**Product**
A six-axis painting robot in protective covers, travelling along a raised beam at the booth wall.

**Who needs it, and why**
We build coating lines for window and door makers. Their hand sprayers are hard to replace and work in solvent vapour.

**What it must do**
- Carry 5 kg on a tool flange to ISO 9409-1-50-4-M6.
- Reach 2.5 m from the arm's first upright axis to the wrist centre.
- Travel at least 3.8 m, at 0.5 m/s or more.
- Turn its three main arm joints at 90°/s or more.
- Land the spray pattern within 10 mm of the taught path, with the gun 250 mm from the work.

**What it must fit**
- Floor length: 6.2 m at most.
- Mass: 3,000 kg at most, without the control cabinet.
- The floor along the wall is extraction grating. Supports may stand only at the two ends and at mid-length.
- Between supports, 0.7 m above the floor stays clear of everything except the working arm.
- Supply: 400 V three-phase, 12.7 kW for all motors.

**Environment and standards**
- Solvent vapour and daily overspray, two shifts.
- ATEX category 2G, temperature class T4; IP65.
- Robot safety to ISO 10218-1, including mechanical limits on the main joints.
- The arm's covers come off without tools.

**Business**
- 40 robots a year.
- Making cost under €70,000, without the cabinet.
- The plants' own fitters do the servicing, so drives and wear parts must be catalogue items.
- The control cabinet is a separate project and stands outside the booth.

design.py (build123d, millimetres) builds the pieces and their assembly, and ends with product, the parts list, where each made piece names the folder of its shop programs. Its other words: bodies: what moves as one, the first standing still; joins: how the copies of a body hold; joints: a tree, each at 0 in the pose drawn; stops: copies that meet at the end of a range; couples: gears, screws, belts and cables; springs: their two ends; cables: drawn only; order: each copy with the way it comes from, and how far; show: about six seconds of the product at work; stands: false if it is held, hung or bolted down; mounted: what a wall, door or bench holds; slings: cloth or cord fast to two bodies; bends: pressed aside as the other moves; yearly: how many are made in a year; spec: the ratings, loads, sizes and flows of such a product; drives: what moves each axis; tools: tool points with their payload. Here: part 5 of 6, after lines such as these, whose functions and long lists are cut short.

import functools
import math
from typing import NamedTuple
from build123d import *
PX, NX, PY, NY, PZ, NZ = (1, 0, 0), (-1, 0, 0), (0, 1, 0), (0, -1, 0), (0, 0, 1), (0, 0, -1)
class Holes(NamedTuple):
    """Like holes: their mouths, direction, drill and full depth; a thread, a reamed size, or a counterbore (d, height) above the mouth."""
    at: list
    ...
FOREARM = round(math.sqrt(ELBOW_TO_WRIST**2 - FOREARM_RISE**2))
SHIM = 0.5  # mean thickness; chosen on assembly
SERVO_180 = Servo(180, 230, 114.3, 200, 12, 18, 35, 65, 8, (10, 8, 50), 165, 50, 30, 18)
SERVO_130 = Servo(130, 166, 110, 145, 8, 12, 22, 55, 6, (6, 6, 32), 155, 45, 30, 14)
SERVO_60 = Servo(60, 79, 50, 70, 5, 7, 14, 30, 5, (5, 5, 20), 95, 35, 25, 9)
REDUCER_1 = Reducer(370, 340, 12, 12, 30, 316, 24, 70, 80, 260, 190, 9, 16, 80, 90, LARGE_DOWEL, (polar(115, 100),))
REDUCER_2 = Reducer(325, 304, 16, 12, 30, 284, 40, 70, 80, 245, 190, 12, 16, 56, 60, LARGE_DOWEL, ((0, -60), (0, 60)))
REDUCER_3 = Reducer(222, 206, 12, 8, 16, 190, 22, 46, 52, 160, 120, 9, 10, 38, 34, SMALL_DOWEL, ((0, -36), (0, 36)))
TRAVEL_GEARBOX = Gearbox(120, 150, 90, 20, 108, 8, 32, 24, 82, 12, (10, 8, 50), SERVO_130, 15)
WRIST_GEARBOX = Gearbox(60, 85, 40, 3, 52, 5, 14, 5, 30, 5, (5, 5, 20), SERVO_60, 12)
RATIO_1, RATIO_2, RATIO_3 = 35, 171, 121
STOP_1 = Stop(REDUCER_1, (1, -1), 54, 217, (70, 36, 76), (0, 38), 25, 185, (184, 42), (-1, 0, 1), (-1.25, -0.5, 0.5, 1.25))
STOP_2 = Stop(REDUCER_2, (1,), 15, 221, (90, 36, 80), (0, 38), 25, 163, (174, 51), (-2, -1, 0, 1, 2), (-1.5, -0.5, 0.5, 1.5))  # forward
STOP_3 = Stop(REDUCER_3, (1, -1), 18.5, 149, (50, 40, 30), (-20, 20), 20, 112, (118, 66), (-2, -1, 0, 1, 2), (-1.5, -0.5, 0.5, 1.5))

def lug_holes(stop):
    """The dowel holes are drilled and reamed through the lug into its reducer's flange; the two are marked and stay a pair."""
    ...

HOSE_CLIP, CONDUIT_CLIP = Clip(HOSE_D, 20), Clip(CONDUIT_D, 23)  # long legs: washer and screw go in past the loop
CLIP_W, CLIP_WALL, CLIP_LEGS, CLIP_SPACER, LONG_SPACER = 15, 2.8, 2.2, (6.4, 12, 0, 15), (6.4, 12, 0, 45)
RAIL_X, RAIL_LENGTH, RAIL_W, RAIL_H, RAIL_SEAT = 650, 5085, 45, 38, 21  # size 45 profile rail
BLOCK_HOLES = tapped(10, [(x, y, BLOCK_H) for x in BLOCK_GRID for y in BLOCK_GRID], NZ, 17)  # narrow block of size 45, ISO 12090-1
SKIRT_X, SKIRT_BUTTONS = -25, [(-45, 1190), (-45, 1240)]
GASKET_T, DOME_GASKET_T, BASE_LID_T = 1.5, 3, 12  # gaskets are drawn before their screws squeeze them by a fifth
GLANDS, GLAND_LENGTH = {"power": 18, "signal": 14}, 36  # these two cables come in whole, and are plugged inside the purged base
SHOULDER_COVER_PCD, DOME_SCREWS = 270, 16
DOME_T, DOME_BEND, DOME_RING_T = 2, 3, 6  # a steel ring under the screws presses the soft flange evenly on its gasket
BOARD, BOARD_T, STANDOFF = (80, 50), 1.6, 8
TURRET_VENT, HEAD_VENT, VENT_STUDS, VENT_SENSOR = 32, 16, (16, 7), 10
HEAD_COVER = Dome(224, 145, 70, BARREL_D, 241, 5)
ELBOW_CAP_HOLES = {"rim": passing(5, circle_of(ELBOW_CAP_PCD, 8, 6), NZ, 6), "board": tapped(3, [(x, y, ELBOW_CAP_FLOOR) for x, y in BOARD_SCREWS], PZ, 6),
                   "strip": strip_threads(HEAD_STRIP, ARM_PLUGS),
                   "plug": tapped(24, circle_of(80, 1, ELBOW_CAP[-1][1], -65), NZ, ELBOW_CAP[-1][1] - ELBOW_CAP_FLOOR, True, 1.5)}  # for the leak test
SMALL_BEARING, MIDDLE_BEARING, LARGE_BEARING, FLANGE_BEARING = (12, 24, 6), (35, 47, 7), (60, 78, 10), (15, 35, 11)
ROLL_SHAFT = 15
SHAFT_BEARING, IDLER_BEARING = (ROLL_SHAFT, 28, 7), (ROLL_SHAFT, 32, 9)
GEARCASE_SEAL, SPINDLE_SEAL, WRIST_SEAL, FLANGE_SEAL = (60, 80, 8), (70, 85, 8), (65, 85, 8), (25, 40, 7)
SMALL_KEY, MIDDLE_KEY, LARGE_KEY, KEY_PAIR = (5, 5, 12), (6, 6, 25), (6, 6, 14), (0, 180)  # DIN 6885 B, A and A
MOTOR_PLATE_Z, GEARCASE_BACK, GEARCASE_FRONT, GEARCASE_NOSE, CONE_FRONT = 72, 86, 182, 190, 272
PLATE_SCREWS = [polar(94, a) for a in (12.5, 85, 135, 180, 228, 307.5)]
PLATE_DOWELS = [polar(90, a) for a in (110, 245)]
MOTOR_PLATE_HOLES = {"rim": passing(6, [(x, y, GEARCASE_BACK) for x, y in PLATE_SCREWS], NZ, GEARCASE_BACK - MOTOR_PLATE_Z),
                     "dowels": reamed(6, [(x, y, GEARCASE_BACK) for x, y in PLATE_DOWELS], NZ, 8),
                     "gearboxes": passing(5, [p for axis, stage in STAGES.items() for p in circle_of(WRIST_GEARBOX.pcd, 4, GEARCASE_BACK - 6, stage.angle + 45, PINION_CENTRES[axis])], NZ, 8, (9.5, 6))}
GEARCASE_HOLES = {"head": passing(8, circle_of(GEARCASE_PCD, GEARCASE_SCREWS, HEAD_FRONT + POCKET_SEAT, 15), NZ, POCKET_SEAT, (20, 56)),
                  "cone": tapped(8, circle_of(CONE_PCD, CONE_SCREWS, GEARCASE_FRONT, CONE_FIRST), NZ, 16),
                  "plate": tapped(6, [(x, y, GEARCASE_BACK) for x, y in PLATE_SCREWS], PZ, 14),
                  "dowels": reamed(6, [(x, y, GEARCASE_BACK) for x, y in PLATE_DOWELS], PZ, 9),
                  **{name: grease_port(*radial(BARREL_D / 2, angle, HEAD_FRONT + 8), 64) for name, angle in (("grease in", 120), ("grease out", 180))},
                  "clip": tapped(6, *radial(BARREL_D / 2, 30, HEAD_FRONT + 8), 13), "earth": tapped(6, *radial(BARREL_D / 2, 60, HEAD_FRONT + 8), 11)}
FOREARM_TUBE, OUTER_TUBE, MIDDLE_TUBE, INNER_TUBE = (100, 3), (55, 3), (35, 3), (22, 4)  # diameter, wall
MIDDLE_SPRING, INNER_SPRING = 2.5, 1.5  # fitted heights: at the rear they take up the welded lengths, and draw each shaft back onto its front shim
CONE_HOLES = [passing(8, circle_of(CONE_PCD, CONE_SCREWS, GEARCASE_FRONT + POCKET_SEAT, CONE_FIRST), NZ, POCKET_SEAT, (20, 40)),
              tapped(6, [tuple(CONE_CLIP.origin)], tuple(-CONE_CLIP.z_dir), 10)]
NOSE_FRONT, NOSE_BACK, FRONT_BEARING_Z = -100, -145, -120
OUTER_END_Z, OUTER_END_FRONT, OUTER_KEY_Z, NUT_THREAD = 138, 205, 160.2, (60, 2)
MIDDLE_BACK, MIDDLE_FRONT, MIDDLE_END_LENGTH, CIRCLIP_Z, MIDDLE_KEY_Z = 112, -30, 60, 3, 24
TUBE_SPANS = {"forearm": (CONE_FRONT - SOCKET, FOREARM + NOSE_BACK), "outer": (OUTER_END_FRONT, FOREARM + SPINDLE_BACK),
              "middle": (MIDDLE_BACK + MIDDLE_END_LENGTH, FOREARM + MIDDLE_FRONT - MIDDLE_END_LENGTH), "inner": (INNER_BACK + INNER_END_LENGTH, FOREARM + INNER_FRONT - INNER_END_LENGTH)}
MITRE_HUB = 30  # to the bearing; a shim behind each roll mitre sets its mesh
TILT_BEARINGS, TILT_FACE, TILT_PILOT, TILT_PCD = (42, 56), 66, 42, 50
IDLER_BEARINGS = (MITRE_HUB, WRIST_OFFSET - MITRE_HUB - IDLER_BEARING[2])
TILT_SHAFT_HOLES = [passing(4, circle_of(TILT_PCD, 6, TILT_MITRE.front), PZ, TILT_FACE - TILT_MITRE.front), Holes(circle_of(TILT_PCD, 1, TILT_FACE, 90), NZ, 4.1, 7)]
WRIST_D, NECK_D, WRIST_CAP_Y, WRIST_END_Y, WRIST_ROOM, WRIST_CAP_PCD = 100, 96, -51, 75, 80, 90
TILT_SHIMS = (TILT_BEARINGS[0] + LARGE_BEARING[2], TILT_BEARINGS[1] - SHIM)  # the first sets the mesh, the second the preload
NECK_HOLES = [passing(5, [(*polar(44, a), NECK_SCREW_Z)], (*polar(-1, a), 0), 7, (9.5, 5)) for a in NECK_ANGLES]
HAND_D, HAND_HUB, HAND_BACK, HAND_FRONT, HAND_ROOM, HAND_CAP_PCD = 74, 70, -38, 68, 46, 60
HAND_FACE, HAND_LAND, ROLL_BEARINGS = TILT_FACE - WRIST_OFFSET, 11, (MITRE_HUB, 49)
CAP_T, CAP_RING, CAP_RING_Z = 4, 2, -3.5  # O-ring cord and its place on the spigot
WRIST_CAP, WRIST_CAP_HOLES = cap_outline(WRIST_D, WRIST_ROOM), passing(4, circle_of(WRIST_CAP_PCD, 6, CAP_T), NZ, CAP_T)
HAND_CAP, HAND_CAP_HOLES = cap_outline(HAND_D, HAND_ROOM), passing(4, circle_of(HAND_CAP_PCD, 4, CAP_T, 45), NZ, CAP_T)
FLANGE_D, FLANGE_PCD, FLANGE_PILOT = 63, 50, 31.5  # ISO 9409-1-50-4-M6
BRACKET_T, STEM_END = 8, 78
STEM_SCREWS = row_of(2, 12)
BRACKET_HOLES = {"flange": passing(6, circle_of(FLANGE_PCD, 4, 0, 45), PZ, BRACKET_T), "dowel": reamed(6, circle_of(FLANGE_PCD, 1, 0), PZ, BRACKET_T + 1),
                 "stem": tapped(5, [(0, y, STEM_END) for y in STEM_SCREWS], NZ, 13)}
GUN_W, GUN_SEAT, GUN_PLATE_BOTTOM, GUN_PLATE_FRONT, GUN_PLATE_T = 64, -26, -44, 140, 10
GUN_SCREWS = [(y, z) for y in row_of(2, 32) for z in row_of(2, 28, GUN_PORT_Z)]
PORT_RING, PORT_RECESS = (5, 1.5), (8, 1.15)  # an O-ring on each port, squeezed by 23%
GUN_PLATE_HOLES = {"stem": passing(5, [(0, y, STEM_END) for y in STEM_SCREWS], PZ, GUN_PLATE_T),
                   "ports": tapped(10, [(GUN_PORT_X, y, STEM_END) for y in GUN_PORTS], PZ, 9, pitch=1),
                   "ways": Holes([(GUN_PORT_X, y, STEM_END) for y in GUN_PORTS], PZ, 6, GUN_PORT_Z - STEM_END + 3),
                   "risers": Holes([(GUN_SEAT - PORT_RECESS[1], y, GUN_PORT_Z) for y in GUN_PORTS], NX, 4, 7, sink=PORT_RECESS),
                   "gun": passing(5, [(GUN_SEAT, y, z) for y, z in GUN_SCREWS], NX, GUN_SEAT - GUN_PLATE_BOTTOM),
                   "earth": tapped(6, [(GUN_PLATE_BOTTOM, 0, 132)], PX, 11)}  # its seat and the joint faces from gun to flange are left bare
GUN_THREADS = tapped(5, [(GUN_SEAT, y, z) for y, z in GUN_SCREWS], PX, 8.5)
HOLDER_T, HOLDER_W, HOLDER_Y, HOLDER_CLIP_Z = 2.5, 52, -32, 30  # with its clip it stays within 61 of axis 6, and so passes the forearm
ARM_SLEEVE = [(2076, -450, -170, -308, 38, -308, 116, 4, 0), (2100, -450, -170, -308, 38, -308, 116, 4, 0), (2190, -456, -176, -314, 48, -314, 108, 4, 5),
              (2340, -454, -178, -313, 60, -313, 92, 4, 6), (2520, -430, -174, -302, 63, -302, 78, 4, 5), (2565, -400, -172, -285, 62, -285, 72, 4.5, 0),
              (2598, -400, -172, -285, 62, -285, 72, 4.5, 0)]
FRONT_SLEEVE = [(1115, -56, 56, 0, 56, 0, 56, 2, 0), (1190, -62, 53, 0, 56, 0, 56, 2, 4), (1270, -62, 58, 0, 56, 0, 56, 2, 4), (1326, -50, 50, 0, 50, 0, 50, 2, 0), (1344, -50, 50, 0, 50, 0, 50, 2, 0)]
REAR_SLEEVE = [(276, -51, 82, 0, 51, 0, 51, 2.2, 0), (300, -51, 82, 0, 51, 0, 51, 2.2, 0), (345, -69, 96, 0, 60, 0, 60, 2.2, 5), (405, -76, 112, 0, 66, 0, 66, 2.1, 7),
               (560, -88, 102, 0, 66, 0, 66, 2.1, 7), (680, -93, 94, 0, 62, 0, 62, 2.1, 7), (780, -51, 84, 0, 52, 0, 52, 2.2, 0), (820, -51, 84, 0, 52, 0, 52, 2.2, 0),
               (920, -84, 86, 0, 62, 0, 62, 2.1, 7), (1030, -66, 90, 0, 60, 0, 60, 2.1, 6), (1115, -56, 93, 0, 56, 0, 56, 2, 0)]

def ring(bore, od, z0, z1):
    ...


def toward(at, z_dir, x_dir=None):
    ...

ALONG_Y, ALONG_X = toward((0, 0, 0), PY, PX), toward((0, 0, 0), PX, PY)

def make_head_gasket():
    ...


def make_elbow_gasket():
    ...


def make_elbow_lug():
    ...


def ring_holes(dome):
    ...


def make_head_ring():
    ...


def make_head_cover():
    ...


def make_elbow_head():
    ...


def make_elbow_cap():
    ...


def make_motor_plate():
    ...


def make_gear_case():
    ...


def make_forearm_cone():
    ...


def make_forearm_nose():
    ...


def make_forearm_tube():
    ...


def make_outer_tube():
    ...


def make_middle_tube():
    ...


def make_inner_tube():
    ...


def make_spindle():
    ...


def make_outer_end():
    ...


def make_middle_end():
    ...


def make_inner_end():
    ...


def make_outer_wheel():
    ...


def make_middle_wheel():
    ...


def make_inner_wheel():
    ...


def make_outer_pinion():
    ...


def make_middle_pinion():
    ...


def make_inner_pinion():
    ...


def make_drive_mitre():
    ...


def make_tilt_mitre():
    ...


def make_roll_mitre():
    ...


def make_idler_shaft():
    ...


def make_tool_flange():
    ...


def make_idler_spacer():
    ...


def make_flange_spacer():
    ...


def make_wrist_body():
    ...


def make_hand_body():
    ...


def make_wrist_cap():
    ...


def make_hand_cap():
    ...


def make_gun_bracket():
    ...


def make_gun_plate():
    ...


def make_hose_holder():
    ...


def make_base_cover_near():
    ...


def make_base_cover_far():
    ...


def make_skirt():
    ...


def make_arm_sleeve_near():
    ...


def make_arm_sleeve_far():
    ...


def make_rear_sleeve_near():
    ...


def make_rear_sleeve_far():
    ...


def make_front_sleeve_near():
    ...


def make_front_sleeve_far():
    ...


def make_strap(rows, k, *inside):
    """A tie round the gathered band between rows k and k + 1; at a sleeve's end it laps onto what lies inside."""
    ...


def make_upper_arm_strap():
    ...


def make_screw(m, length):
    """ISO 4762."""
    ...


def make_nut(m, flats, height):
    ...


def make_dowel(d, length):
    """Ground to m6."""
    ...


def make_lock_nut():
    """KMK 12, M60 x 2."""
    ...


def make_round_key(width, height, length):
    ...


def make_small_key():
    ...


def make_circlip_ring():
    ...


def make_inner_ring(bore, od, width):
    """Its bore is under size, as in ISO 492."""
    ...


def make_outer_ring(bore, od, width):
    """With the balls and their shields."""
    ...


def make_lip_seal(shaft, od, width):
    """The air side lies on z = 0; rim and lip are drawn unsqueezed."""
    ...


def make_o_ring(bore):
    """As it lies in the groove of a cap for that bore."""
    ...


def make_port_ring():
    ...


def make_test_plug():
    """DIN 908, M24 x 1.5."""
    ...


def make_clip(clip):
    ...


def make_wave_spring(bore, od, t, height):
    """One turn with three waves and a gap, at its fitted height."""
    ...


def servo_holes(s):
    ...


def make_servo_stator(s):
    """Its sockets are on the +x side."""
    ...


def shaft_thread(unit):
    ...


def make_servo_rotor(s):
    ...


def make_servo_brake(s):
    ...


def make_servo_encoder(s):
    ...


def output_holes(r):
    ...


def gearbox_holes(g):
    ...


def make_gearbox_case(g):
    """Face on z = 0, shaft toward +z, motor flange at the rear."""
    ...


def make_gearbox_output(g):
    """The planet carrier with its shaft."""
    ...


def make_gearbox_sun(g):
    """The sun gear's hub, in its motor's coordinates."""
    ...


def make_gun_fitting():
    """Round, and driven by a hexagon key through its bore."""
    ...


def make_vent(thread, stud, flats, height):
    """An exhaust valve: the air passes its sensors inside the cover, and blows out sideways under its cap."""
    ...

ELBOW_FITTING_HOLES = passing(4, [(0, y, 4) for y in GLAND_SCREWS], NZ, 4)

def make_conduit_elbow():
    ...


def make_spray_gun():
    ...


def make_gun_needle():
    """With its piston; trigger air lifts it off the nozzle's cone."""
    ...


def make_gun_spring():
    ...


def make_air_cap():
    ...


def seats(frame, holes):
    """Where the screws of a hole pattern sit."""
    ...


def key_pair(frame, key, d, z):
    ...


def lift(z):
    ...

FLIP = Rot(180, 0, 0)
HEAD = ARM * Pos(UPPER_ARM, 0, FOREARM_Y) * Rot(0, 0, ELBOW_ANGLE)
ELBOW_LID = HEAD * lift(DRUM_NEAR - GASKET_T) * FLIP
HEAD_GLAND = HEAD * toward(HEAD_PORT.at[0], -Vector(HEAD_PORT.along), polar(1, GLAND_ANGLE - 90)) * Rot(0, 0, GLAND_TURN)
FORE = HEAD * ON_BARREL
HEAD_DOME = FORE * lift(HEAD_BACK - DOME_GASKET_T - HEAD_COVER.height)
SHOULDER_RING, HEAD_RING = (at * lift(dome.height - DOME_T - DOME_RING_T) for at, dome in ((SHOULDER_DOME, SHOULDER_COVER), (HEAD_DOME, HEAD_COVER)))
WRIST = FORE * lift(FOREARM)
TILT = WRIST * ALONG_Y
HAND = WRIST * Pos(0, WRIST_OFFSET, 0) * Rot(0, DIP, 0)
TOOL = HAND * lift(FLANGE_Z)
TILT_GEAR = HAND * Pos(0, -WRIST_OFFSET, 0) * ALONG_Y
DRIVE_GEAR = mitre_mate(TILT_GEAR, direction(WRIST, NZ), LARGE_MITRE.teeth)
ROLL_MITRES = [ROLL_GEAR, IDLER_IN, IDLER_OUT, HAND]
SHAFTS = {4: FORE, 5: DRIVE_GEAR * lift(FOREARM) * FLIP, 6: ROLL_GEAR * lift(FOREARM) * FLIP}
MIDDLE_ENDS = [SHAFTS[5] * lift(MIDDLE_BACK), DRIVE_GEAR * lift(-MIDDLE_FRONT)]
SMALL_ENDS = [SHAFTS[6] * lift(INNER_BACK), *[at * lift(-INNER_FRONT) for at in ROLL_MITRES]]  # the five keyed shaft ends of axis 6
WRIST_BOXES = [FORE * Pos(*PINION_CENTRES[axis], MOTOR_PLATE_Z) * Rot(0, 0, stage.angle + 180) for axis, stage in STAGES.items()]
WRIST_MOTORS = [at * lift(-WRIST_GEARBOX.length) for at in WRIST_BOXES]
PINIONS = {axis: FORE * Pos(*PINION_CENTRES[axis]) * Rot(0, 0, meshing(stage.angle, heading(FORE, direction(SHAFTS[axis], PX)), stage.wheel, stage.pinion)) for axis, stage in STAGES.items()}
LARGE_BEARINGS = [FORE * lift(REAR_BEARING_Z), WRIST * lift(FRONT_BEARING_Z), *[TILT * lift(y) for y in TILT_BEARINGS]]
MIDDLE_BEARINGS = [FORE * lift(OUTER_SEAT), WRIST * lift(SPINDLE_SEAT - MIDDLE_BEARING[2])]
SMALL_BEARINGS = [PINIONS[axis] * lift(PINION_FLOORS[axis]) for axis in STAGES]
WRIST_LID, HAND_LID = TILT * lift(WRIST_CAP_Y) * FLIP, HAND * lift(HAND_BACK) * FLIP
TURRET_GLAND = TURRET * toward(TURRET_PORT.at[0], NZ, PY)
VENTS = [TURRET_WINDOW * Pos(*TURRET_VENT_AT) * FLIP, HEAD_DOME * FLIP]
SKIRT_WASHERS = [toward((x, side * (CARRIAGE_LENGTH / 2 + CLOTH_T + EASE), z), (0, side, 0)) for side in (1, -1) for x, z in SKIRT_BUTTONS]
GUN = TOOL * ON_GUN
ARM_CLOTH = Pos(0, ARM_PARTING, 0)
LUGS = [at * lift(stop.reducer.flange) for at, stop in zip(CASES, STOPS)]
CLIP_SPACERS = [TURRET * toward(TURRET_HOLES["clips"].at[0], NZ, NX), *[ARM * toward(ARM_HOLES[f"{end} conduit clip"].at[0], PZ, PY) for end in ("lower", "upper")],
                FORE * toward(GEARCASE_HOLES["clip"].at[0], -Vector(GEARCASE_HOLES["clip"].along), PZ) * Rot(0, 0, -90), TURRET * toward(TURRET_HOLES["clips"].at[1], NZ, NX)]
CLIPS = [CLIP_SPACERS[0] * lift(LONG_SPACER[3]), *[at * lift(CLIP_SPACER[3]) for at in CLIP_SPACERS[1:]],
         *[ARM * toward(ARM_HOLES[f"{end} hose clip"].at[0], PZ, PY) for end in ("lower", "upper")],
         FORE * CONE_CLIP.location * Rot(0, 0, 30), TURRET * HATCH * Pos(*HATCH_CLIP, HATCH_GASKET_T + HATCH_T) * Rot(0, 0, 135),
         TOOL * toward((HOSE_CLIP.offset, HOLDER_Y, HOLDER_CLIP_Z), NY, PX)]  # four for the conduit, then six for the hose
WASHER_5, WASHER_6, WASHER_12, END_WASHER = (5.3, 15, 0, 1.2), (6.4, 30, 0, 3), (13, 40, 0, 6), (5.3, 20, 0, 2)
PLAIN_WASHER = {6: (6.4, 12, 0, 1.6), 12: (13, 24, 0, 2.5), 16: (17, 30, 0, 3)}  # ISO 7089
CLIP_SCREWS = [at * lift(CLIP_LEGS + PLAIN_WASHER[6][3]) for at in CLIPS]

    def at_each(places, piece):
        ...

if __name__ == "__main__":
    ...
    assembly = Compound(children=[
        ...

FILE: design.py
        LUGS[2] * make_elbow_lug(),  # Elbow lug-1
        *at_each(seats(LUGS[2], lug_holes(STOP_3)["case"]), make_screw(8, 85)),  # Elbow lug screw
        HEAD * make_elbow_head(),  # Elbow head-1
        ELBOW_LID * make_elbow_cap(),  # Elbow cap-1
        seats(ELBOW_LID, ELBOW_CAP_HOLES["plug"])[0] * make_test_plug(),  # Test plug-1
        ELBOW_LID * lift(-GASKET_T) * make_elbow_gasket(),  # Elbow gasket-1
        *at_each(seats(ELBOW_LID, ELBOW_CAP_HOLES["rim"]), make_screw(5, 16)),  # Elbow cap screw
        HEAD_DOME * make_head_cover(),  # Head cover-1
        HEAD_DOME * lift(HEAD_COVER.height) * make_head_gasket(),  # Head gasket-1
        HEAD_RING * make_head_ring(),  # Head ring-1
        *at_each(seats(HEAD_RING, ring_holes(HEAD_COVER)), make_screw(5, 20)),  # Head cover screw
        VENTS[1] * make_vent(HEAD_VENT, VENT_STUDS[1], 20, 7),  # Head vent-1
        VENTS[1] * lift(-DOME_T - 3) * make_nut(HEAD_VENT, 19, 3),  # Head vent nut-1
        *at_each([TURRET_GLAND, HEAD_GLAND], make_conduit_elbow()),  # Conduit elbow
        *at_each(seats(TURRET_GLAND, ELBOW_FITTING_HOLES) + seats(HEAD_GLAND, ELBOW_FITTING_HOLES), make_screw(4, 12)),  # Conduit elbow screw
        CLIP_SPACERS[0] * ring(*LONG_SPACER),  # Long spacer-1
        *at_each(CLIP_SPACERS[1:], ring(*CLIP_SPACER)),  # Clip spacer
        *at_each(CLIPS[:4], make_clip(CONDUIT_CLIP)),  # Conduit clip
        *at_each(CLIPS[4:], make_clip(HOSE_CLIP)),  # Hose clip
        *at_each([at * lift(CLIP_LEGS) for at in CLIPS], ring(*PLAIN_WASHER[6])),  # Clip washer
        CLIP_SCREWS[0] * make_screw(6, 60),  # Long spacer screw-1
        *at_each(CLIP_SCREWS[1:5], make_screw(6, 30)),  # Spacer screw
        *at_each(CLIP_SCREWS[5:8], make_screw(6, 12)),  # Clip screw
        CLIP_SCREWS[8] * make_screw(6, 20),  # Hatch clip screw-1
        CLIP_SCREWS[9] * make_screw(6, 16),  # Holder screw-1
        CLIPS[9] * lift(-HOLDER_T) * FLIP * make_nut(6, 10, 5.2),  # Holder nut-1

        FORE * make_gear_case(),  # Gear case-1
        FORE * lift(GEARCASE_NOSE) * FLIP * make_lip_seal(*GEARCASE_SEAL),  # Gear case seal-1
        *at_each(seats(FORE, GEARCASE_HOLES["head"]), make_screw(8, 25)),  # Gear case screw
        FORE * make_motor_plate(),  # Motor plate-1
        *at_each([FORE * Pos(x, y, MOTOR_PLATE_Z) * FLIP for x, y in PLATE_SCREWS], make_screw(6, 25)),  # Motor plate screw
        *at_each([FORE * Pos(x, y, GEARCASE_BACK - 8) for x, y in PLATE_DOWELS], make_dowel(6, 16)),  # Motor plate dowel
        *at_each(WRIST_BOXES, make_gearbox_case(WRIST_GEARBOX)),  # Wrist gearbox
        *at_each([at * lift(MOTOR_PLATE_Z) for at in PINIONS.values()], make_gearbox_output(WRIST_GEARBOX)),  # Wrist gearbox output
        *at_each(WRIST_MOTORS, make_gearbox_sun(WRIST_GEARBOX)),  # Wrist gearbox sun
        *at_each(seats(FORE, MOTOR_PLATE_HOLES["gearboxes"]), make_screw(5, 16)),  # Wrist gearbox screw
        *at_each(WRIST_MOTORS, make_servo_stator(SERVO_60)),  # Small stator
        *at_each(WRIST_MOTORS, make_servo_rotor(SERVO_60)),  # Small rotor
        *at_each(WRIST_MOTORS, make_servo_brake(SERVO_60)),  # Small brake
        *at_each(WRIST_MOTORS, make_servo_encoder(SERVO_60)),  # Small encoder
        *at_each([seat for at in WRIST_MOTORS for seat in seats(at, servo_holes(SERVO_60))], make_screw(5, 16)),  # Small motor screw
        PINIONS[4] * make_outer_pinion(),  # Outer pinion-1
        PINIONS[5] * make_middle_pinion(),  # Middle pinion-1
        PINIONS[6] * make_inner_pinion(),  # Inner pinion-1
        SHAFTS[4] * make_outer_wheel(),  # Outer wheel-1
        SHAFTS[5] * make_middle_wheel(),  # Middle wheel-1
        SHAFTS[6] * make_inner_wheel(),  # Inner wheel-1
        FORE * make_forearm_cone(),  # Forearm cone-1
        *at_each(seats(FORE, CONE_HOLES[0]), make_screw(8, 25)),  # Cone screw
        FORE * lift(TUBE_SPANS["forearm"][0]) * make_forearm_tube(),  # Forearm tube-1
        WRIST * make_forearm_nose(),  # Forearm nose-1
        WRIST * lift(NOSE_FRONT) * FLIP * make_lip_seal(*SPINDLE_SEAL),  # Spindle seal-1
        WRIST * make_spindle(),  # Spindle-1
        FORE * lift(TUBE_SPANS["outer"][0]) * make_outer_tube(),  # Outer tube-1
        FORE * make_outer_end(),  # Outer end-1
        FORE * lift(OUTER_END_Z + 1) * make_lock_nut(),  # Lock nut-1
        SHAFTS[5] * lift(TUBE_SPANS["middle"][0]) * make_middle_tube(),  # Middle tube-1
        *at_each(MIDDLE_ENDS, make_middle_end()),  # Middle end
        *at_each([at * lift(CIRCLIP_Z) for at in MIDDLE_ENDS], make_circlip_ring()),  # Circlip
        SHAFTS[6] * lift(TUBE_SPANS["inner"][0]) * make_inner_tube(),  # Inner tube-1
        *at_each(SMALL_ENDS[:2], make_inner_end()),  # Inner end
        *at_each(key_pair(FORE, LARGE_KEY, LARGE_BEARING[0], OUTER_KEY_Z), make_round_key(*LARGE_KEY)),  # Large key
        *at_each([seat for at in MIDDLE_ENDS for seat in key_pair(at, MIDDLE_KEY, MIDDLE_BEARING[0], MIDDLE_KEY_Z)], make_round_key(*MIDDLE_KEY)),  # Middle key
        *at_each([seat for at in SMALL_ENDS for seat in key_pair(at, SMALL_KEY, ROLL_SHAFT, SMALL_KEY[2] / 2)], make_small_key()),  # Small key
        *at_each([at * FLIP * lift(0.5) for at in SMALL_ENDS], ring(*END_WASHER)),  # End washer
        *at_each([at * FLIP * lift(0.5 + END_WASHER[3]) for at in SMALL_ENDS], make_screw(5, 12)),  # End screw

        MIDDLE_BEARINGS[0] * lift(MIDDLE_BEARING[2]) * make_wave_spring(41, 46.6, 0.6, MIDDLE_SPRING),  # Middle spring-1
        MIDDLE_BEARINGS[1] * ring(41, 46.8, -SHIM, 0),  # Middle shim-1
        MIDDLE_ENDS[0] * lift(SHAFT_BEARING[2]) * make_wave_spring(22.5, 27.7, 0.35, INNER_SPRING),  # Inner spring-1
        MIDDLE_ENDS[1] * lift(SHAFT_BEARING[2]) * ring(23, 27.9, 0, INNER_SPRING),  # Inner shim-1
        *at_each([at * lift(MITRE_HUB - SHIM) for at in ROLL_MITRES], ring(15.1, 21, 0, SHIM)),  # Mitre shim
        *at_each([TILT * lift(y) for y in TILT_SHIMS], ring(70, 77.8, 0, SHIM)),  # Tilt shim
        *at_each(LARGE_BEARINGS, make_outer_ring(*LARGE_BEARING)),  # Large bearing outer
        *at_each(LARGE_BEARINGS, make_inner_ring(*LARGE_BEARING)),  # Large bearing inner
        *at_each(MIDDLE_BEARINGS, make_outer_ring(*MIDDLE_BEARING)),  # Middle bearing outer
        *at_each(MIDDLE_BEARINGS, make_inner_ring(*MIDDLE_BEARING)),  # Middle bearing inner
        *at_each(SMALL_BEARINGS, make_outer_ring(*SMALL_BEARING)),  # Small bearing outer
        *at_each(SMALL_BEARINGS, make_inner_ring(*SMALL_BEARING)),  # Small bearing inner
        *at_each(MIDDLE_ENDS, make_outer_ring(*SHAFT_BEARING)),  # Shaft bearing outer
        *at_each(MIDDLE_ENDS, make_inner_ring(*SHAFT_BEARING)),  # Shaft bearing inner
        *at_each([TILT * lift(y) for y in IDLER_BEARINGS], make_outer_ring(*IDLER_BEARING)),  # Idler bearing outer
        *at_each([TILT * lift(y) for y in IDLER_BEARINGS], make_inner_ring(*IDLER_BEARING)),  # Idler bearing inner

        WRIST * make_wrist_body(),  # Wrist body-1
        *at_each([seats(WRIST, holes)[0] for holes in NECK_HOLES], make_screw(5, 12)),  # Neck screw
        WRIST_LID * make_wrist_cap(),  # Wrist cap-1
        WRIST_LID * lift(CAP_RING_Z) * make_o_ring(WRIST_ROOM),  # Wrist O-ring-1
        *at_each(seats(WRIST_LID, WRIST_CAP_HOLES), make_screw(4, 12)),  # Wrist cap screw
        TILT * lift(WRIST_END_Y) * FLIP * make_lip_seal(*WRIST_SEAL),  # Wrist seal-1
        DRIVE_GEAR * make_drive_mitre(),  # Drive mitre-1
        TILT_GEAR * make_tilt_mitre(),  # Tilt mitre-1
        *at_each(seats(TILT_GEAR, TILT_SHAFT_HOLES[0]), make_screw(4, 45)),  # Tilt screw
        TILT_GEAR * Pos(*TILT_SHAFT_HOLES[1].at[0]) * lift(-6) * make_dowel(4, 12),  # Tilt dowel-1
        *at_each(ROLL_MITRES, make_roll_mitre()),  # Roll mitre
        SMALL_ENDS[2] * make_idler_shaft(),  # Idler shaft-1
        SMALL_ENDS[2] * make_idler_spacer(),  # Idler spacer-1
        HAND * make_hand_body(),  # Hand body-1
        TILT * lift(TILT_FACE + 0.5) * ring(WRIST_SEAL[0] - 0.08, WRIST_SEAL[0] + 0.5, 0, 10),  # Wear sleeve-1
        HAND * make_flange_spacer(),  # Flange spacer-1
        HAND_LID * make_hand_cap(),  # Hand cap-1
        HAND_LID * lift(CAP_RING_Z) * make_o_ring(HAND_ROOM),  # Hand O-ring-1
        *at_each(seats(HAND_LID, HAND_CAP_HOLES), make_screw(4, 12)),  # Hand cap screw
        *at_each([HAND * lift(z) for z in ROLL_BEARINGS], make_outer_ring(*FLANGE_BEARING)),  # Flange bearing outer
        *at_each([HAND * lift(z) for z in ROLL_BEARINGS], make_inner_ring(*FLANGE_BEARING)),  # Flange bearing inner
        HAND * lift(HAND_FRONT) * FLIP * make_lip_seal(*FLANGE_SEAL),  # Flange seal-1
        HAND * make_tool_flange(),  # Tool flange-1
        TOOL * Pos(FLANGE_PCD / 2, 0, -8) * make_dowel(6, 16),  # Flange dowel-1
        TOOL * make_gun_bracket(),  # Gun bracket-1
        TOOL * Pos(-HOLDER_W / 2, 0) * ALONG_X * make_hose_holder(),  # Hose holder-1
        *at_each([TOOL * Pos(x, y, BRACKET_T + HOLDER_T * (y < 0)) for x, y, _ in BRACKET_HOLES["flange"].at], make_screw(6, 20)),  # Bracket screw
        TOOL * make_gun_plate(),  # Gun plate-1
        *at_each([TOOL * Pos(0, y, STEM_END + GUN_PLATE_T) for y in STEM_SCREWS], make_screw(5, 20)),  # Stem screw
        *at_each(seats(TOOL, GUN_PLATE_HOLES["ports"]), make_gun_fitting()),  # Gun fitting
        *at_each([at * lift(PORT_RECESS[1] / 2) for at in seats(TOOL, GUN_PLATE_HOLES["risers"])], make_port_ring()),  # Port O-ring
        TOOL * make_spray_gun(),  # Spray gun-1
        TOOL * make_air_cap(),  # Air cap-1
        GUN * make_gun_needle(),  # Gun needle-1
        GUN * make_gun_spring(),  # Gun spring-1
        *at_each([TOOL * toward((GUN_PLATE_BOTTOM, y, z), NX) for y, z in GUN_SCREWS], make_screw(5, 25)),  # Gun screw

        Pos(SKIRT_X, 0, 0) * Rot(0, 0, 90) * make_skirt(),  # Skirt-1
        *at_each(SKIRT_WASHERS, ring(*WASHER_5)),  # Skirt washer
        *at_each([at * lift(WASHER_5[3]) for at in SKIRT_WASHERS], make_screw(5, 12)),  # Skirt screw
        ARM_CLOTH * make_base_cover_near(),  # Base cover near-1
        ARM_CLOTH * make_base_cover_far(),  # Base cover far-1
        ARM_CLOTH * make_arm_sleeve_near(),  # Arm sleeve near-1
        ARM_CLOTH * make_arm_sleeve_far(),  # Arm sleeve far-1
        ARM_CLOTH * make_strap(ARM_SLEEVE, 0),  # Lower arm strap-1
        ARM_CLOTH * make_upper_arm_strap(),  # Upper arm strap-1
        FORE * make_rear_sleeve_near(),  # Rear sleeve near-1
        FORE * make_rear_sleeve_far(),  # Rear sleeve far-1
        FORE * make_strap(REAR_SLEEVE, 0),  # Elbow strap-1
        FORE * make_strap(REAR_SLEEVE, 6),  # Forearm strap-1
        FORE * make_front_sleeve_near(),  # Front sleeve near-1
        FORE * make_front_sleeve_far(),  # Front sleeve far-1
        FORE * make_strap(FRONT_SLEEVE, 3, ring(0, FOREARM_TUBE[0], 0, FOREARM)),  # Wrist strap-1
    ])

# ================================================================ product
GREEN, CLOTH_WHITE, BRIGHT, BLACK_STEEL, WRIST_GREY = "#2f9422 paint", "#e6e4e0 fabric", "bright steel", "blackened steel", "#8d8d88 paint"
S235, S355, GEAR_STEEL, IRON = "mild steel S235", "structural steel S355", "case-hardening steel 16MnCr5", "ductile iron"
ALLOY_STEEL, STAINLESS, SHAFT_STAINLESS, FKM = "alloy steel 42CrMo4", "stainless steel 304", "stainless steel 420", "rubber FKM"
A356, AL_6061, AL_SOFT = "aluminium A356", "aluminium 6061-T6", "aluminium 1050-H14"
MADE = [
    (S235, GREEN, "Leg plate, Riser face, Leg side, Riser tube, Trestle face, Trestle back, Trestle rim, Post, Post plate, Beam, End plate, Rail pad, Rack bar, Guard post, Guard, Chain tray, "
                  "Switch cam, Lifting lug, Deck, Gearbox plate, Cheek, Bridge, Carriage skin, Base lid, Turret lid, Hatch"),
    (IRON, GREEN, "Base, Turret, Upper arm"),
    (A356, GREEN, "Elbow head"),
    (A356, WRIST_GREY, "Wrist body, Hand body"),
    (AL_6061, GREEN, "Elbow cap, Gear case"),
    (AL_6061, WRIST_GREY, "Wrist cap, Hand cap"),
    (AL_6061, "aluminium", "Motor plate, Gun bracket"),
    (AL_6061, "black anodised aluminium", "Gun plate"),
    (AL_SOFT, GREEN, "Shoulder cover, Head cover"),
    (S355, GREEN, "Turret adapter, Shoulder adapter, Elbow adapter, Forearm cone, Forearm tube, Shoulder ring, Head ring"),
    (S355, WRIST_GREY, "Forearm nose, Spindle"),
    (S355, BRIGHT, "Outer tube, Outer end, Middle tube, Middle end, Inner tube, Inner end"),
    (S355, BLACK_STEEL, "Turret stop, Shoulder stop"),
    (ALLOY_STEEL, BLACK_STEEL, "Turret lug, Shoulder lug, Elbow lug, Flange spacer, Idler spacer, Idler shaft, Travel spacer, Turret spacer"),  # quenched and tempered as sold, 30 HRC
    (GEAR_STEEL, BRIGHT, "Outer pinion, Middle pinion, Inner pinion, Outer wheel, Middle wheel, Inner wheel, Drive mitre, Tilt mitre, Roll mitre"),
    (SHAFT_STAINLESS, "stainless steel", "Tool flange"),
    (STAINLESS, "stainless steel", "Hose holder, Harness clamp"),
    (FKM, "black rubber", "Base gasket, Turret gasket, Hatch gasket, Shoulder gasket, Elbow gasket, Head gasket"),
    ("FR4", "green plastic", "Brake board"),
    ("fabric", CLOTH_WHITE, "Skirt, Base cover near, Base cover far, Arm sleeve near, Arm sleeve far, Rear sleeve near, Rear sleeve far, Front sleeve near, Front sleeve far"),
]
# Class 12.9, set with medium thread locker, which also seals them; dowels get retaining compound on their fixed side. Flanges and pilots round grease or purge air get liquid gasket
# The wrist's mitres and preloaded bearings are packed with conductive grease, which bonds its two bodies to the earthed forearm and gun
SCREWS = {"M3x6": "Board screw", "M4x10": "Valve screw, Connector screw, Strip screw", "M4x12": "Conduit elbow screw, Wrist cap screw, Hand cap screw", "M4x45": "Tilt screw",
          "M5x12": "Neck screw, Skirt screw, End screw, Buffer screw", "M5x16": "Elbow cap screw, Wrist gearbox screw, Small motor screw", "M5x20": "Stem screw, Head cover screw", "M5x25": "Gun screw",
          "M6x10": "Clamp screw", "M6x12": "Tray screw, Earth screw, Clip screw", "M6x16": "Turret pinion screw, Hatch screw, Holder screw",
          "M6x20": "Turret lid screw, Bracket screw, Hatch clip screw, Shoulder cover screw", "M6x25": "Base lid screw, Motor plate screw", "M6x30": "Elbow input screw, Spacer screw",
          "M6x60": "Chain screw, Long spacer screw", "M8x20": "Medium motor screw", "M8x25": "Gear case screw, Cone screw, Travel gearbox screw", "M8x35": "Shoulder input screw", "M8x40": "Rack screw",
          "M8x65": "Elbow case screw", "M8x85": "Elbow lug screw", "M8x120": "Guard screw", "M10x30": "Post screw", "M10x35": "Elbow output screw", "M10x40": "Bridge screw",
          "M10x45": "Deck screw", "M12x30": "Travel pinion screw, Stop screw", "M12x35": "Gearbox plate screw", "M12x40": "Rail screw, Large motor screw",
          "M12x110": "Shoulder case screw", "M12x130": "Shoulder lug screw", "M12x140": "Turret case screw", "M12x160": "Turret lug screw",
          "M16x45": "Beam screw", "M16x50": "Shoulder output screw", "M16x55": "Turret output screw", "M16x60": "Leg screw", "M20x60": "Base screw"}
COPIES = {
    2: "Trestle face, Trestle back, Trestle rim, Post plate, End plate, Rail pad, Rail seat, Rail strip, End strip, Guard, Guard brush, Rail, Rail end, Travel buffer, Cheek, Limit switch, Switch cam, Deck grommet, "
       "Base dowel, Turret reducer bearing, Turret dowel, Brake board, Shoulder reducer bearing, Elbow reducer bearing, Conduit elbow, Motor plate dowel, Middle end, Circlip, Inner end, "
       "Middle bearing outer, Middle bearing inner, Shaft bearing outer, Shaft bearing inner, Idler bearing outer, Idler bearing inner, Flange bearing outer, Flange bearing inner, "
       "Stem screw, Harness clamp, Clamp screw, Cable tie, Tilt shim, Stop buffer, Elbow buffer, Lifting lug, Large key",
    3: "Wrist gearbox, Small stator, Small brake, Small encoder, Small bearing outer, Turret lug screw, Clip screw",
    4: "Post screw, Rail block, Block seat, Travel gearbox screw, Gearbox plate washer, Gearbox plate screw, Valve screw, Large motor screw, Hand cap screw, Bracket screw, Gun fitting, Gun screw, "
       "Port O-ring, Skirt washer, Skirt screw, Chain nut, Conduit clip, Clip spacer, Spacer screw, Jack screw, Middle key",
    5: "Tray screw, Shoulder lug screw, Elbow lug screw", 6: "Motor plate screw, Neck screw, Wrist cap screw, Tilt screw, Hose clip", 7: "Elbow case screw",
    8: "Leg screw, Leg nut, Bridge screw, Deck screw, Base screw, Base lid screw, Turret lid screw, Elbow cap screw",
    9: "Turret output screw, Elbow output screw, Hatch screw, Turret case screw", 10: "Cone screw", 11: "Shoulder case screw",
    12: "Beam screw, Guard post, Guard screw, Connector screw, Shoulder output screw, Gear case screw, Wrist gearbox screw, Small motor screw",
    DOME_SCREWS: "Shoulder cover screw, Head cover screw", 20: "Rack screw", 98: "Rail screw"}
COUNT = {name: count for count, names in COPIES.items() for name in names.split(", ")}


def copies(text):
    """'Cheek' gives all its copies, 'Cheek-2' one, 'Standoff-1..4' a run."""
    out = []
    for item in text.split(", "):
        name, _, run = item.rpartition("-") if item[-1].isdigit() else (item, "", f"1..{COUNT.get(item, 1)}")
        first, _, last = run.partition("..")
        out += [f"{name}-{k}" for k in range(int(first), int(last or first) + 1)]
    return out


def clip_sets(*places):
    """The spacer, clip, washer and screw at those of the CLIPS."""
    spacers, clips, screws = copies("Long spacer, Clip spacer"), copies("Conduit clip, Hose clip"), copies("Long spacer screw, Spacer screw, Clip screw, Hatch clip screw, Holder screw")
    return ", ".join(name for k in places for name in (*spacers[k - 1:k], clips[k - 1], f"Clip washer-{k}", screws[k - 1]))


def bought(name, material, finish, grams, *threads):
    """Threads are hole patterns, or (d, pitch, from z, to z, male) on the part's axis."""
    listed = []
    for t in threads:
        if isinstance(t, Holes):
            listed += [{"male": False, "d": t.thread, "pitch": t.pitch, "from": p, "to": Vector(p) + Vector(t.along) * t.deep} for p in t.at]
        else:
            listed.append({"male": t[4], "d": t[0], "pitch": t[1], "from": [0, 0, t[2]], "to": [0, 0, t[3]]})
    return {"bought": name, "material": material, "finish": finish, "grams": grams, **({"threads": listed} if listed else {})}


def servo_pieces(size, s, rating, holding, grams, kind="AC servo motor"):
    name = f"{kind} {s.side} flange, 400 V, {rating}, with 24 V spring brake of {holding} N m, PTC thermal protector and multi-turn absolute encoder"
    return {f"{size} stator": bought(name, "steel", "black paint", grams[0]), f"{size} rotor": bought(name, "steel", BRIGHT, grams[1], shaft_thread(s)),
            f"{size} brake": bought(name, "steel", "black paint", grams[2]), f"{size} encoder": bought(name, "aluminium", "dark grey paint", grams[3])}


def reducer_pieces(joint, r, name, gear, grams):
    return {f"{joint} reducer case": bought(name, "alloy steel", BLACK_STEEL, grams[0]), f"{joint} reducer output": bought(name, "alloy steel", "ground steel", grams[1], output_holes(r)),
            f"{joint} reducer bearing": bought(name, "bearing steel", "ground steel", grams[2]), f"{joint} reducer seal": bought(name, FKM, "brown rubber", grams[3]),
            gear: bought(name, "hardened steel", "ground steel", grams[4])}


def gearbox_pieces(kind, g, grams):
    name = f"planetary gearbox size {g.od}, {g.ratio} to 1, backlash 3 arcmin"
    return {f"{kind} gearbox": bought(name, "steel", "dark grey paint", grams[0], *gearbox_holes(g)), f"{kind} gearbox output": bought(name, "hardened steel", "ground steel", grams[1], shaft_thread(g)),
            f"{kind} gearbox sun": bought(name, "hardened steel", "ground steel", grams[2])}


def bearing_pieces(size, name, grams):
    return {f"{size} bearing {part}": bought(name, "bearing steel", "ground steel", share * grams) for part, share in (("outer", 0.6), ("inner", 0.4))}


PROFILE_RAIL = f"profile rail and carriage 45, standard, {RAIL_LENGTH} long with a matched butt joint, 77 kN, with scrapers and grease nipple"
SEALED_SERVO = "AC servo motor with FKM shaft seal,"  # the shafts of motors 1 to 3 stand in their reducers' grease
EPOXY = "steel-filled epoxy replication resin for guideway seats"
EXHAUST = "with spark arrestor and intrinsically safe flow and pressure sensors"
SPRAY_GUN = "automatic air spray gun, manifold mounted, with 1.5 mm nozzle, air cap, needle and its spring (free length 16)"
PIECES = {
    **{name: {"folder": name.lower().replace(" ", "_"), "material": material, "finish": finish} for material, finish, names in MADE for name in names.split(", ")},
    **{name: {"bought": f"ISO4762 {size}"} for size, names in SCREWS.items() for name in names.split(", ")},
    "Leg nut": {"bought": "ISO4032 M16"}, "Base dowel": {"bought": "ISO2338 16x40"}, "Turret dowel": {"bought": "ISO2338 10x24"}, "Motor plate dowel": {"bought": "ISO2338 6x16"},
    "Flange dowel": {"bought": "ISO2338 6x16"}, "Tilt dowel": {"bought": "ISO2338 4x12"},
    "Beam dowel": {"bought": "ISO2338 16x40"}, "Beam washer": {"bought": "ISO7089 M16"}, "Gearbox plate washer": {"bought": "ISO7089 M12"}, "Clip washer": {"bought": "ISO7089 M6"},
    "Chain nut": {"bought": "ISO4032 M6"}, "Holder nut": {"bought": "ISO4032 M6"}, "Jack screw": {"bought": "ISO4026 M10x30"},
    **servo_pieces("Flameproof", SERVO_130, "2 kW, 7.7 N m at 2500 rpm", 10, (11500, 2300, 1500, 300), "flameproof AC servo motor, ATEX II 2 G Ex db IIB T4 Gb, with two Ex d glands,"),
    **servo_pieces("Large", SERVO_180, "5.5 kW, 17.5 N m at 3000 rpm", 35, (13500, 5600, 3500, 500), SEALED_SERVO),
    **servo_pieces("Medium", SERVO_130, "2 kW, 7.7 N m at 2500 rpm", 10, (5600, 2300, 1500, 300), SEALED_SERVO),
    **servo_pieces("Small", SERVO_60, "400 W, 1.27 N m at 3000 rpm", 1.3, (900, 330, 400, 90)),
    **reducer_pieces("Turret", REDUCER_1, f"hollow cycloidal reducer size 200, {RATIO_1} to 1, 1960 N m, with centre gear and angular-contact main bearings", "Centre gear", (20000, 29000, 2200, 90, 2600)),
    **reducer_pieces("Shoulder", REDUCER_2, f"cycloidal reducer size 320, {RATIO_2} to 1, 3136 N m, with angular-contact main bearings", "Shoulder input gear", (14000, 26500, 1500, 70, 750)),
    **reducer_pieces("Elbow", REDUCER_3, f"cycloidal reducer size 80, {RATIO_3} to 1, 784 N m, with angular-contact main bearings", "Elbow input gear", (4200, 7700, 430, 30, 380)),
    **gearbox_pieces("Travel", TRAVEL_GEARBOX, (5500, 3000, 250)),
    **gearbox_pieces("Wrist", WRIST_GEARBOX, (650, 380, 80)),
    **bearing_pieces("Large", "thin section angular-contact ball bearing 71812, 60 x 78 x 10", 105),
    **bearing_pieces("Middle", "ball bearing 6807-2RS, 35 x 47 x 7", 30),
    **bearing_pieces("Small", "ball bearing 6901-2Z, 12 x 24 x 6", 11),
    **bearing_pieces("Shaft", "ball bearing 6902-2RS, 15 x 28 x 7", 16),
    **bearing_pieces("Idler", "angular-contact ball bearing 7002, 15 x 32 x 9", 30),
    **bearing_pieces("Flange", "angular-contact ball bearing 7202, 15 x 35 x 11", 45),
    "Rail": bought(PROFILE_RAIL, "bearing steel", "ground steel", 51030),
    "Rail end": bought(PROFILE_RAIL, "bearing steel", "ground steel", 1870),
    "Rail block": bought(PROFILE_RAIL, "bearing steel", "ground steel", 2730, BLOCK_HOLES),
    "Rack": bought("gear rack module 3, 29 x 29, hardened and ground, matched set of five 999 lengths", "hardened steel", BLACK_STEEL, 29000),
    "Travel pinion": bought("spur gear with hub, module 3, 22 teeth, 30 wide, 50 long, C45 with induction-hardened teeth, bored 32 with keyway", "hardened steel", BRIGHT, 790),
    "Turret pinion": bought("spur gear with hub, module 1.5, 28 teeth, 17 wide, 30 long, C45 with induction-hardened teeth, bored 22 with keyway", "hardened steel", BRIGHT, 185),
    "Travel buffer": bought("polyurethane end buffer 75 x 80, stud M12", "rubber", "black rubber", 380, (12, 1.75, 0, -15, True)),
    "Rail seat": bought(EPOXY, "epoxy resin", "dark grey plastic", 3700),
    "Rack seat": bought(EPOXY, "epoxy resin", "dark grey plastic", 1800),
    "Block seat": bought(EPOXY, "epoxy resin", "dark grey plastic", 150),
    "Base seat": bought(EPOXY, "epoxy resin", "dark grey plastic", 750),
    **{name: bought("self-adhesive stainless cover strip for a size 45 guide, cut to length", "stainless steel", "stainless steel", grams) for name, grams in (("Rail strip", 463), ("End strip", 17))},
    "Guard brush": bought("clip-on antistatic strip brush for a 2 mm edge, 60 trim, cut to length", "PA6", "black plastic", 750),
    "Rack oiler": bought("spring-fed single-point lubricator 120 ml, stud M20x1.5, with oil brush", "steel", "dark grey paint", 380, (20, 1.5, 0, 16, True)),
    "Chain bracket": bought("end bracket with strain relief for energy chain 130 x 48", "aluminium", "black anodised aluminium", 390),
    **{name: bought("polyurethane block buffer {} x {} x {}, 90 Shore A, bonded to a steel plate".format(*stop.buffer), "polyurethane", "black rubber", grams)
       for name, stop, grams in (("Stop buffer", STOP_1, 290), ("Shoulder buffer", STOP_2, 390), ("Elbow buffer", STOP_3, 120))},
    "Rear buffer": bought("polyurethane end buffer 80 x 60, 90 Shore A, stud M12", "polyurethane", "black rubber", 470, (12, 1.75, 0, -15, True)),
    "Joint dowel": bought("hardened dowel pin 10 m6 x 40, steel, ISO 8734", "hardened steel, 60 HRC", "ground steel", 24.7),
    "Elbow dowel": bought("hardened dowel pin 8 m6 x 24, steel, ISO 8734", "hardened steel, 60 HRC", "ground steel", 9.5),
    "Grease nipple": bought("grease nipple M10x1, DIN 71412 A, straight", "zinc steel", "zinc steel", 6.1, (10, 1, 0, -5.5, True)),
    "Grease plug": bought("taper screw plug DIN906 M10x1, steel, hexagon socket 5", S235, BLACK_STEEL, 3.9, (10, 1, 0, -8, True)),
    "Test plug": bought("screw plug DIN908 M24x1.5 with collar, steel, hexagon socket 12", S235, GREEN, 63, (24, 1.5, 0, -14, True)),
    "Conduit clip": bought("long-leg rubber-lined steel P-clip for 28 mm, band 15 wide, M6 at 23 from the axis", "zinc steel", "zinc steel", 20),
    "Hose clip": bought("long-leg rubber-lined steel P-clip for 22 mm, band 15 wide, M6 at 20 from the axis", "zinc steel", "zinc steel", 17),
    "Clip spacer": bought("aluminium round spacer M6 x 15, plain, outside 12", "aluminium", "aluminium", 3.3),
    "Long spacer": bought("steel round spacer M6 x 45, plain, outside 12", "zinc steel", "zinc steel", 29),
    "Mitre shim": bought("shim ring DIN 988 15 x 21 x 0.5, from a graded set", "steel", BRIGHT, 0.7),
    "Port O-ring": bought("O-ring 5 x 1.5, FFKM", "rubber FFKM", "black rubber", 0.07),
    "Deck grommet": bought("rubber cable grommet 48 for a 56 hole, 25 panel", "rubber", "black rubber", 28),
    "Cable tie": bought("cable tie 4.8 wide, trimmed", "PA6", "black plastic", 0.7),
    "Middle spring": bought("wave spring washer for a 47 bearing seat, 41 x 46.6 x 0.6, free height 5.5, 150 N at 2.5", "spring steel", BRIGHT, 1.8) | {"flexible": True},
    "Inner spring": bought("wave spring washer for a 28 bearing seat, 22.5 x 27.7 x 0.35, free height 3.5, 63 N at 1.5", "spring steel", BRIGHT, 0.55) | {"flexible": True},
    "Middle shim": bought("bearing shim 41 x 47 x 0.5, from a graded set", "steel", BRIGHT, 1.6),
    "Inner shim": bought("bearing shim 23 x 28 x 1.5, from a graded set", "steel", BRIGHT, 2.3),
    "Tilt shim": bought("bearing shim 70 x 78 x 0.5, from a graded set", "steel", BRIGHT, 3.6),
    "Wear sleeve": bought("shaft wear sleeve 65 x 10, stainless, ground", "stainless steel", "ground steel", 4.7),
    "Cable tube seal": bought("rotary shaft seal 50 x 65 x 8, FKM", "rubber", "brown rubber", 24),
    "Gear case seal": bought("rotary shaft seal 60 x 80 x 8, FKM", "rubber", "brown rubber", 36),
    "Spindle seal": bought("rotary shaft seal 70 x 85 x 8, PTFE lip", "rubber", "black rubber", 32),
    "Wrist seal": bought("rotary shaft seal 65 x 85 x 8, PTFE lip", "rubber", "black rubber", 38),
    "Flange seal": bought("rotary shaft seal 25 x 40 x 7, PTFE lip", "rubber", "black rubber", 11),
    "Wrist O-ring": bought("O-ring 76 x 2, FKM", "rubber", "black rubber", 1.4),
    "Hand O-ring": bought("O-ring 42 x 2, FKM", "rubber", "black rubber", 0.8),
    "Lock nut": bought("slotted lock nut with locking insert KMK 12, M60x2", "steel", BRIGHT, 170, (*NUT_THREAD, 0, 11, False)),
    "Circlip": bought("shaft circlip DIN 471 35 x 1.5, groove 33 x 1.6", "spring steel", "blackened spring steel", 4.066) | {"flexible": True},
    "Large key": bought("parallel key DIN6885 A 6 x 6 x 14, steel C45", "steel C45", BRIGHT, 3.6),
    "Middle key": bought("parallel key DIN6885 A 6 x 6 x 25, steel C45", "steel C45", BRIGHT, 6.7),
    "Small key": bought("parallel key DIN6885 B 5 x 5 x 12, steel C45", "steel C45", BRIGHT, 2.3),
    "End washer": bought("hardened shaft end washer 5.3 x 20 x 2", "hardened steel", BLACK_STEEL, 4.6),
    "Skirt washer": bought("large washer ISO 7093 M5", "steel", "zinc steel", 1.5),
    "Turret pinion washer": bought("hardened shaft end washer 6.4 x 30 x 3", "hardened steel", BLACK_STEEL, 16),
    "Travel pinion washer": bought("hardened shaft end washer 13 x 40 x 6", "hardened steel", BLACK_STEEL, 53),
    "Earth washer": bought("toothed lock washer DIN 6797 A 6.4", "spring steel", "zinc steel", 0.3),
    "Earth lug": bought("bare ring terminal 10 mm2, M6", "copper, tinned", "tin", 3.6),
    "Standoff": bought("male-female hexagon standoff M3 x 8 + 4, 5.5 across flats, brass", "brass", "brass", 1.6, (3, 0.5, 0, -4, True), (3, 0.5, STANDOFF, STANDOFF - 6, False)),
    "Limit switch": bought("inductive proximity sensor M18x1, range 5 mm, NAMUR 8 V, intrinsically safe", "brass", "nickel", 60, (18, 1, 0, -28, True)),
    "Purge valve": bought("pilot-operated purge solenoid valve 2/2 with leakage bypass and a branch for 6 mm tube, 8 bar, 1100 l/min, intrinsically safe coil 12 V 0.4 W, Ex ia IIC T4 Ga", "brass", "brass", 420),
    "Pressure switch": bought("differential pressure switch 50 Pa, intrinsically safe", "aluminium", "dark grey paint", 110),
    **{f"{name.title()} gland": bought(f"flanged cable gland with clamp and face seal, for {d} mm cable, ATEX II 2 G Ex eb IIC Gb, IP66", "brass", "nickel", grams)
       for (name, d), grams in zip(GLANDS.items(), (280, 170))},
    "Power connector": bought("socket strip with six coded, latching plugs, 630 V, 4 x 41 A and 20 x 20 A", "PA6 V0", "orange plastic", 110),
    "Signal connector": bought("socket strip with six coded, latching plugs, 48 poles, 5 A", "PA6 V0", "grey plastic", 85),
    "Arm connector": bought("socket strip with four coded, latching plugs: 4 x 20 A and 10 x 5 A at 630 V, 24 x 3 A, and 4 intrinsically safe poles behind a partition", "PA6 V0", "grey plastic", 65),
    "Sensor connector": bought("keyed flange receptacle for intrinsically safe circuits, size 16, blue, 12 poles, IP67", "brass", "blue paint", 40),
    "Purge fitting": bought("push-in fitting M16x1.5 for 10 mm tube", "brass", "nickel", 30, (16, 1.5, 0, -10, True)),
    "Gun fitting": bought("round hose fitting M10x1 with hexagon socket 4 and PTFE sealing ring, stainless", "stainless steel", "stainless steel", 20, (10, 1, 0, -7, True)),
    "Turret vent": bought(f"purge exhaust vent M32x1.5, opens at 40 mbar, {EXHAUST}", "brass", "nickel", 120, (TURRET_VENT, 1.5, 0, -VENT_STUDS[0], True)),
    "Head vent": bought(f"purge exhaust vent M16x1.5, opens at 10 mbar, {EXHAUST}", "brass", "nickel", 22, (HEAD_VENT, 1.5, 0, -VENT_STUDS[1], True)),
    "Turret vent nut": bought("hex lock nut M32x1.5, 36 across flats, 4 high", "brass", "nickel", 11, (TURRET_VENT, 1.5, 0, 4, False)),
    "Head vent nut": bought("hex lock nut M16x1.5, 19 across flats, 3 high", "brass", "nickel", 3, (HEAD_VENT, 1.5, 0, 3, False)),
    "Conduit elbow": bought("flanged 90 degree swept conduit gland, radius 56, with face seal, for 28 mm conduit", "PA6", "black plastic", 42),
    "Spray gun": bought(SPRAY_GUN, "stainless steel", "stainless steel", 400, GUN_THREADS),
    "Air cap": bought(SPRAY_GUN, "stainless steel", "stainless steel", 100),
    "Gun needle": bought(SPRAY_GUN, "hardened stainless steel", "stainless steel", 18),
    "Gun spring": bought(SPRAY_GUN, "stainless spring steel", "stainless steel", 2.7),
    **{name: bought("antistatic hook-and-loop strap, cut to length", "fabric", "#85858a fabric", 15) for name in ("Lower arm strap", "Upper arm strap", "Elbow strap", "Forearm strap")},
    "Wrist strap": bought("antistatic hook-and-loop strap, black, cut to length", "fabric", "black fabric", 10),
}

BODIES = {
    "frame": "Beam",
    "carriage": "Rail block, Block seat, Jack screw, Base seat, Power gland, Signal gland, Strip screw-1..4, "
                "Deck, Deck grommet, Cheek, Bridge, Carriage skin, Bridge screw, Deck screw, Earth lug-2, Earth washer-2, Earth screw-2, Limit switch, Rack oiler, "
                "Chain bracket-2, Chain screw-5..8, Gearbox plate, Gearbox plate washer, Gearbox plate screw, Travel gearbox, Travel gearbox screw, Flameproof stator, Flameproof brake, Flameproof encoder, "
                "Medium motor screw-1..4, Base, Base screw, Base dowel, Base lid, Base gasket, Base lid screw, Purge valve, Pressure switch, Valve screw, Power connector, Signal connector, "
                "Sensor connector, Connector screw, Purge fitting, Turret reducer output, Turret output screw, Turret stop, Stop screw-1..2, Joint dowel-5..7, Grease nipple-1, "
                "Harness clamp-1, Clamp screw-1, Cable tie-1, Skirt, Skirt washer, Skirt screw",
    "travel pinion": "Travel gearbox output, Travel spacer, Travel pinion, Travel pinion washer, Travel pinion screw",
    "travel rotor": "Flameproof rotor, Travel gearbox sun",
    "turret": "Turret, Turret adapter, Cable tube seal, Turret dowel, Turret reducer case, Turret reducer bearing, Turret reducer seal, Turret case screw, Turret lug screw, Turret lug, "
              "Shoulder lug, Stop buffer, Shoulder buffer, Rear buffer, Buffer screw-1..6, Joint dowel-1..4, Joint dowel-8..11, Grease plug-1, Harness clamp-2, Clamp screw-2, Cable tie-2, "
              "Earth lug-3, Earth washer-3, Earth screw-3, Earth lug-5, Earth washer-5, Earth screw-5, Hatch, Hatch gasket, Hatch screw, Conduit elbow-1, Conduit elbow screw-1..2, "
              "Medium stator-1, Medium brake-1, Medium encoder-1, Medium motor screw-5..8, Turret lid, Turret gasket, Turret lid screw, Turret vent, Turret vent nut, Brake board-1, Standoff-1..4, "
              "Board screw-1..4, Shoulder adapter, Shoulder reducer case, Shoulder reducer bearing, Shoulder reducer seal, Shoulder case screw, Shoulder lug screw, Large stator, Large brake, "
              "Large encoder, Large motor screw, Shoulder cover, Shoulder gasket, Shoulder ring, Shoulder cover screw, Arm connector-1, Strip screw-5..6, Base cover near, Base cover far, " + clip_sets(1, 5, 9),
    "centre gear": "Centre gear",
    "rotor 1": "Medium rotor-1, Turret spacer, Turret pinion, Turret pinion washer, Turret pinion screw",
    "rotor 2": "Large rotor, Shoulder input gear, Shoulder input screw",
    "upper arm": "Upper arm, Shoulder reducer output, Shoulder output screw, Shoulder stop, Joint dowel-12..15, Elbow reducer output, Elbow output screw, Elbow dowel-5, Stop screw-3..4, "
                 "Grease nipple-2..3, Grease plug-2..3, Earth lug-6, Earth washer-6, Earth screw-6, Arm sleeve near, Arm sleeve far, Lower arm strap, Upper arm strap, " + clip_sets(2, 3, 6, 7),
    "rotor 3": "Medium rotor-2, Elbow input gear, Elbow input screw",
    "forearm": "Elbow head, Elbow adapter, Elbow reducer case, Elbow reducer bearing, Elbow reducer seal, Elbow case screw, Elbow lug, Elbow lug screw, Elbow buffer, Buffer screw-7..10, "
               "Elbow dowel-1..4, Medium stator-2, Medium brake-2, Medium encoder-2, Medium motor screw-9..12, Elbow cap, Test plug, Elbow gasket, Elbow cap screw, Brake board-2, Standoff-5..8, "
               "Board screw-5..8, Head cover, Head gasket, Head cover screw, Head vent, Head vent nut, Earth lug-4, Earth washer-4, Earth screw-4, Conduit elbow-2, Conduit elbow screw-3..4, "
               "Head ring, Arm connector-2, Strip screw-7..8, Earth lug-7, Earth washer-7, Earth screw-7, Gear case seal, "
               "Gear case, Gear case screw, Grease nipple-4, Grease plug-4, Motor plate, Motor plate screw, Motor plate dowel, Wrist gearbox, Wrist gearbox screw, Small stator, Small brake, "
               "Small encoder, Small motor screw, Forearm cone, Cone screw, Forearm tube, Forearm nose, Spindle seal, Large bearing outer-1..2, Small bearing outer, Rear sleeve near, "
               "Rear sleeve far, Front sleeve near, Front sleeve far, Elbow strap, Forearm strap, Wrist strap, " + clip_sets(4, 8),
    "wrist": "Spindle, Outer tube, Outer end, Lock nut, Outer wheel, Large key, Large bearing inner-1..2, Middle bearing outer, Wrist body, Neck screw, Wrist cap, Wrist O-ring, Wrist cap screw, "
             "Wrist seal, Large bearing outer-3..4, Tilt shim, Middle spring, Middle shim",
    "middle shaft": "Middle tube, Middle end, Circlip, Middle wheel, Drive mitre, Middle key, Middle bearing inner, Shaft bearing outer, Inner spring, Inner shim",
    "inner shaft": "Inner tube, Inner end, Inner wheel, Roll mitre-1, Mitre shim-1, Small key-1..4, End washer-1..2, End screw-1..2, Shaft bearing inner",
    "hand": "Hand body, Wear sleeve, Tilt mitre, Tilt screw, Tilt dowel, Large bearing inner-3..4, Idler bearing outer, Hand cap, Hand O-ring, Hand cap screw, Flange bearing outer, Flange seal",
    "idler": "Idler shaft, Roll mitre-2..3, Mitre shim-2..3, Idler spacer, Small key-5..8, End washer-3..4, End screw-3..4, Idler bearing inner",
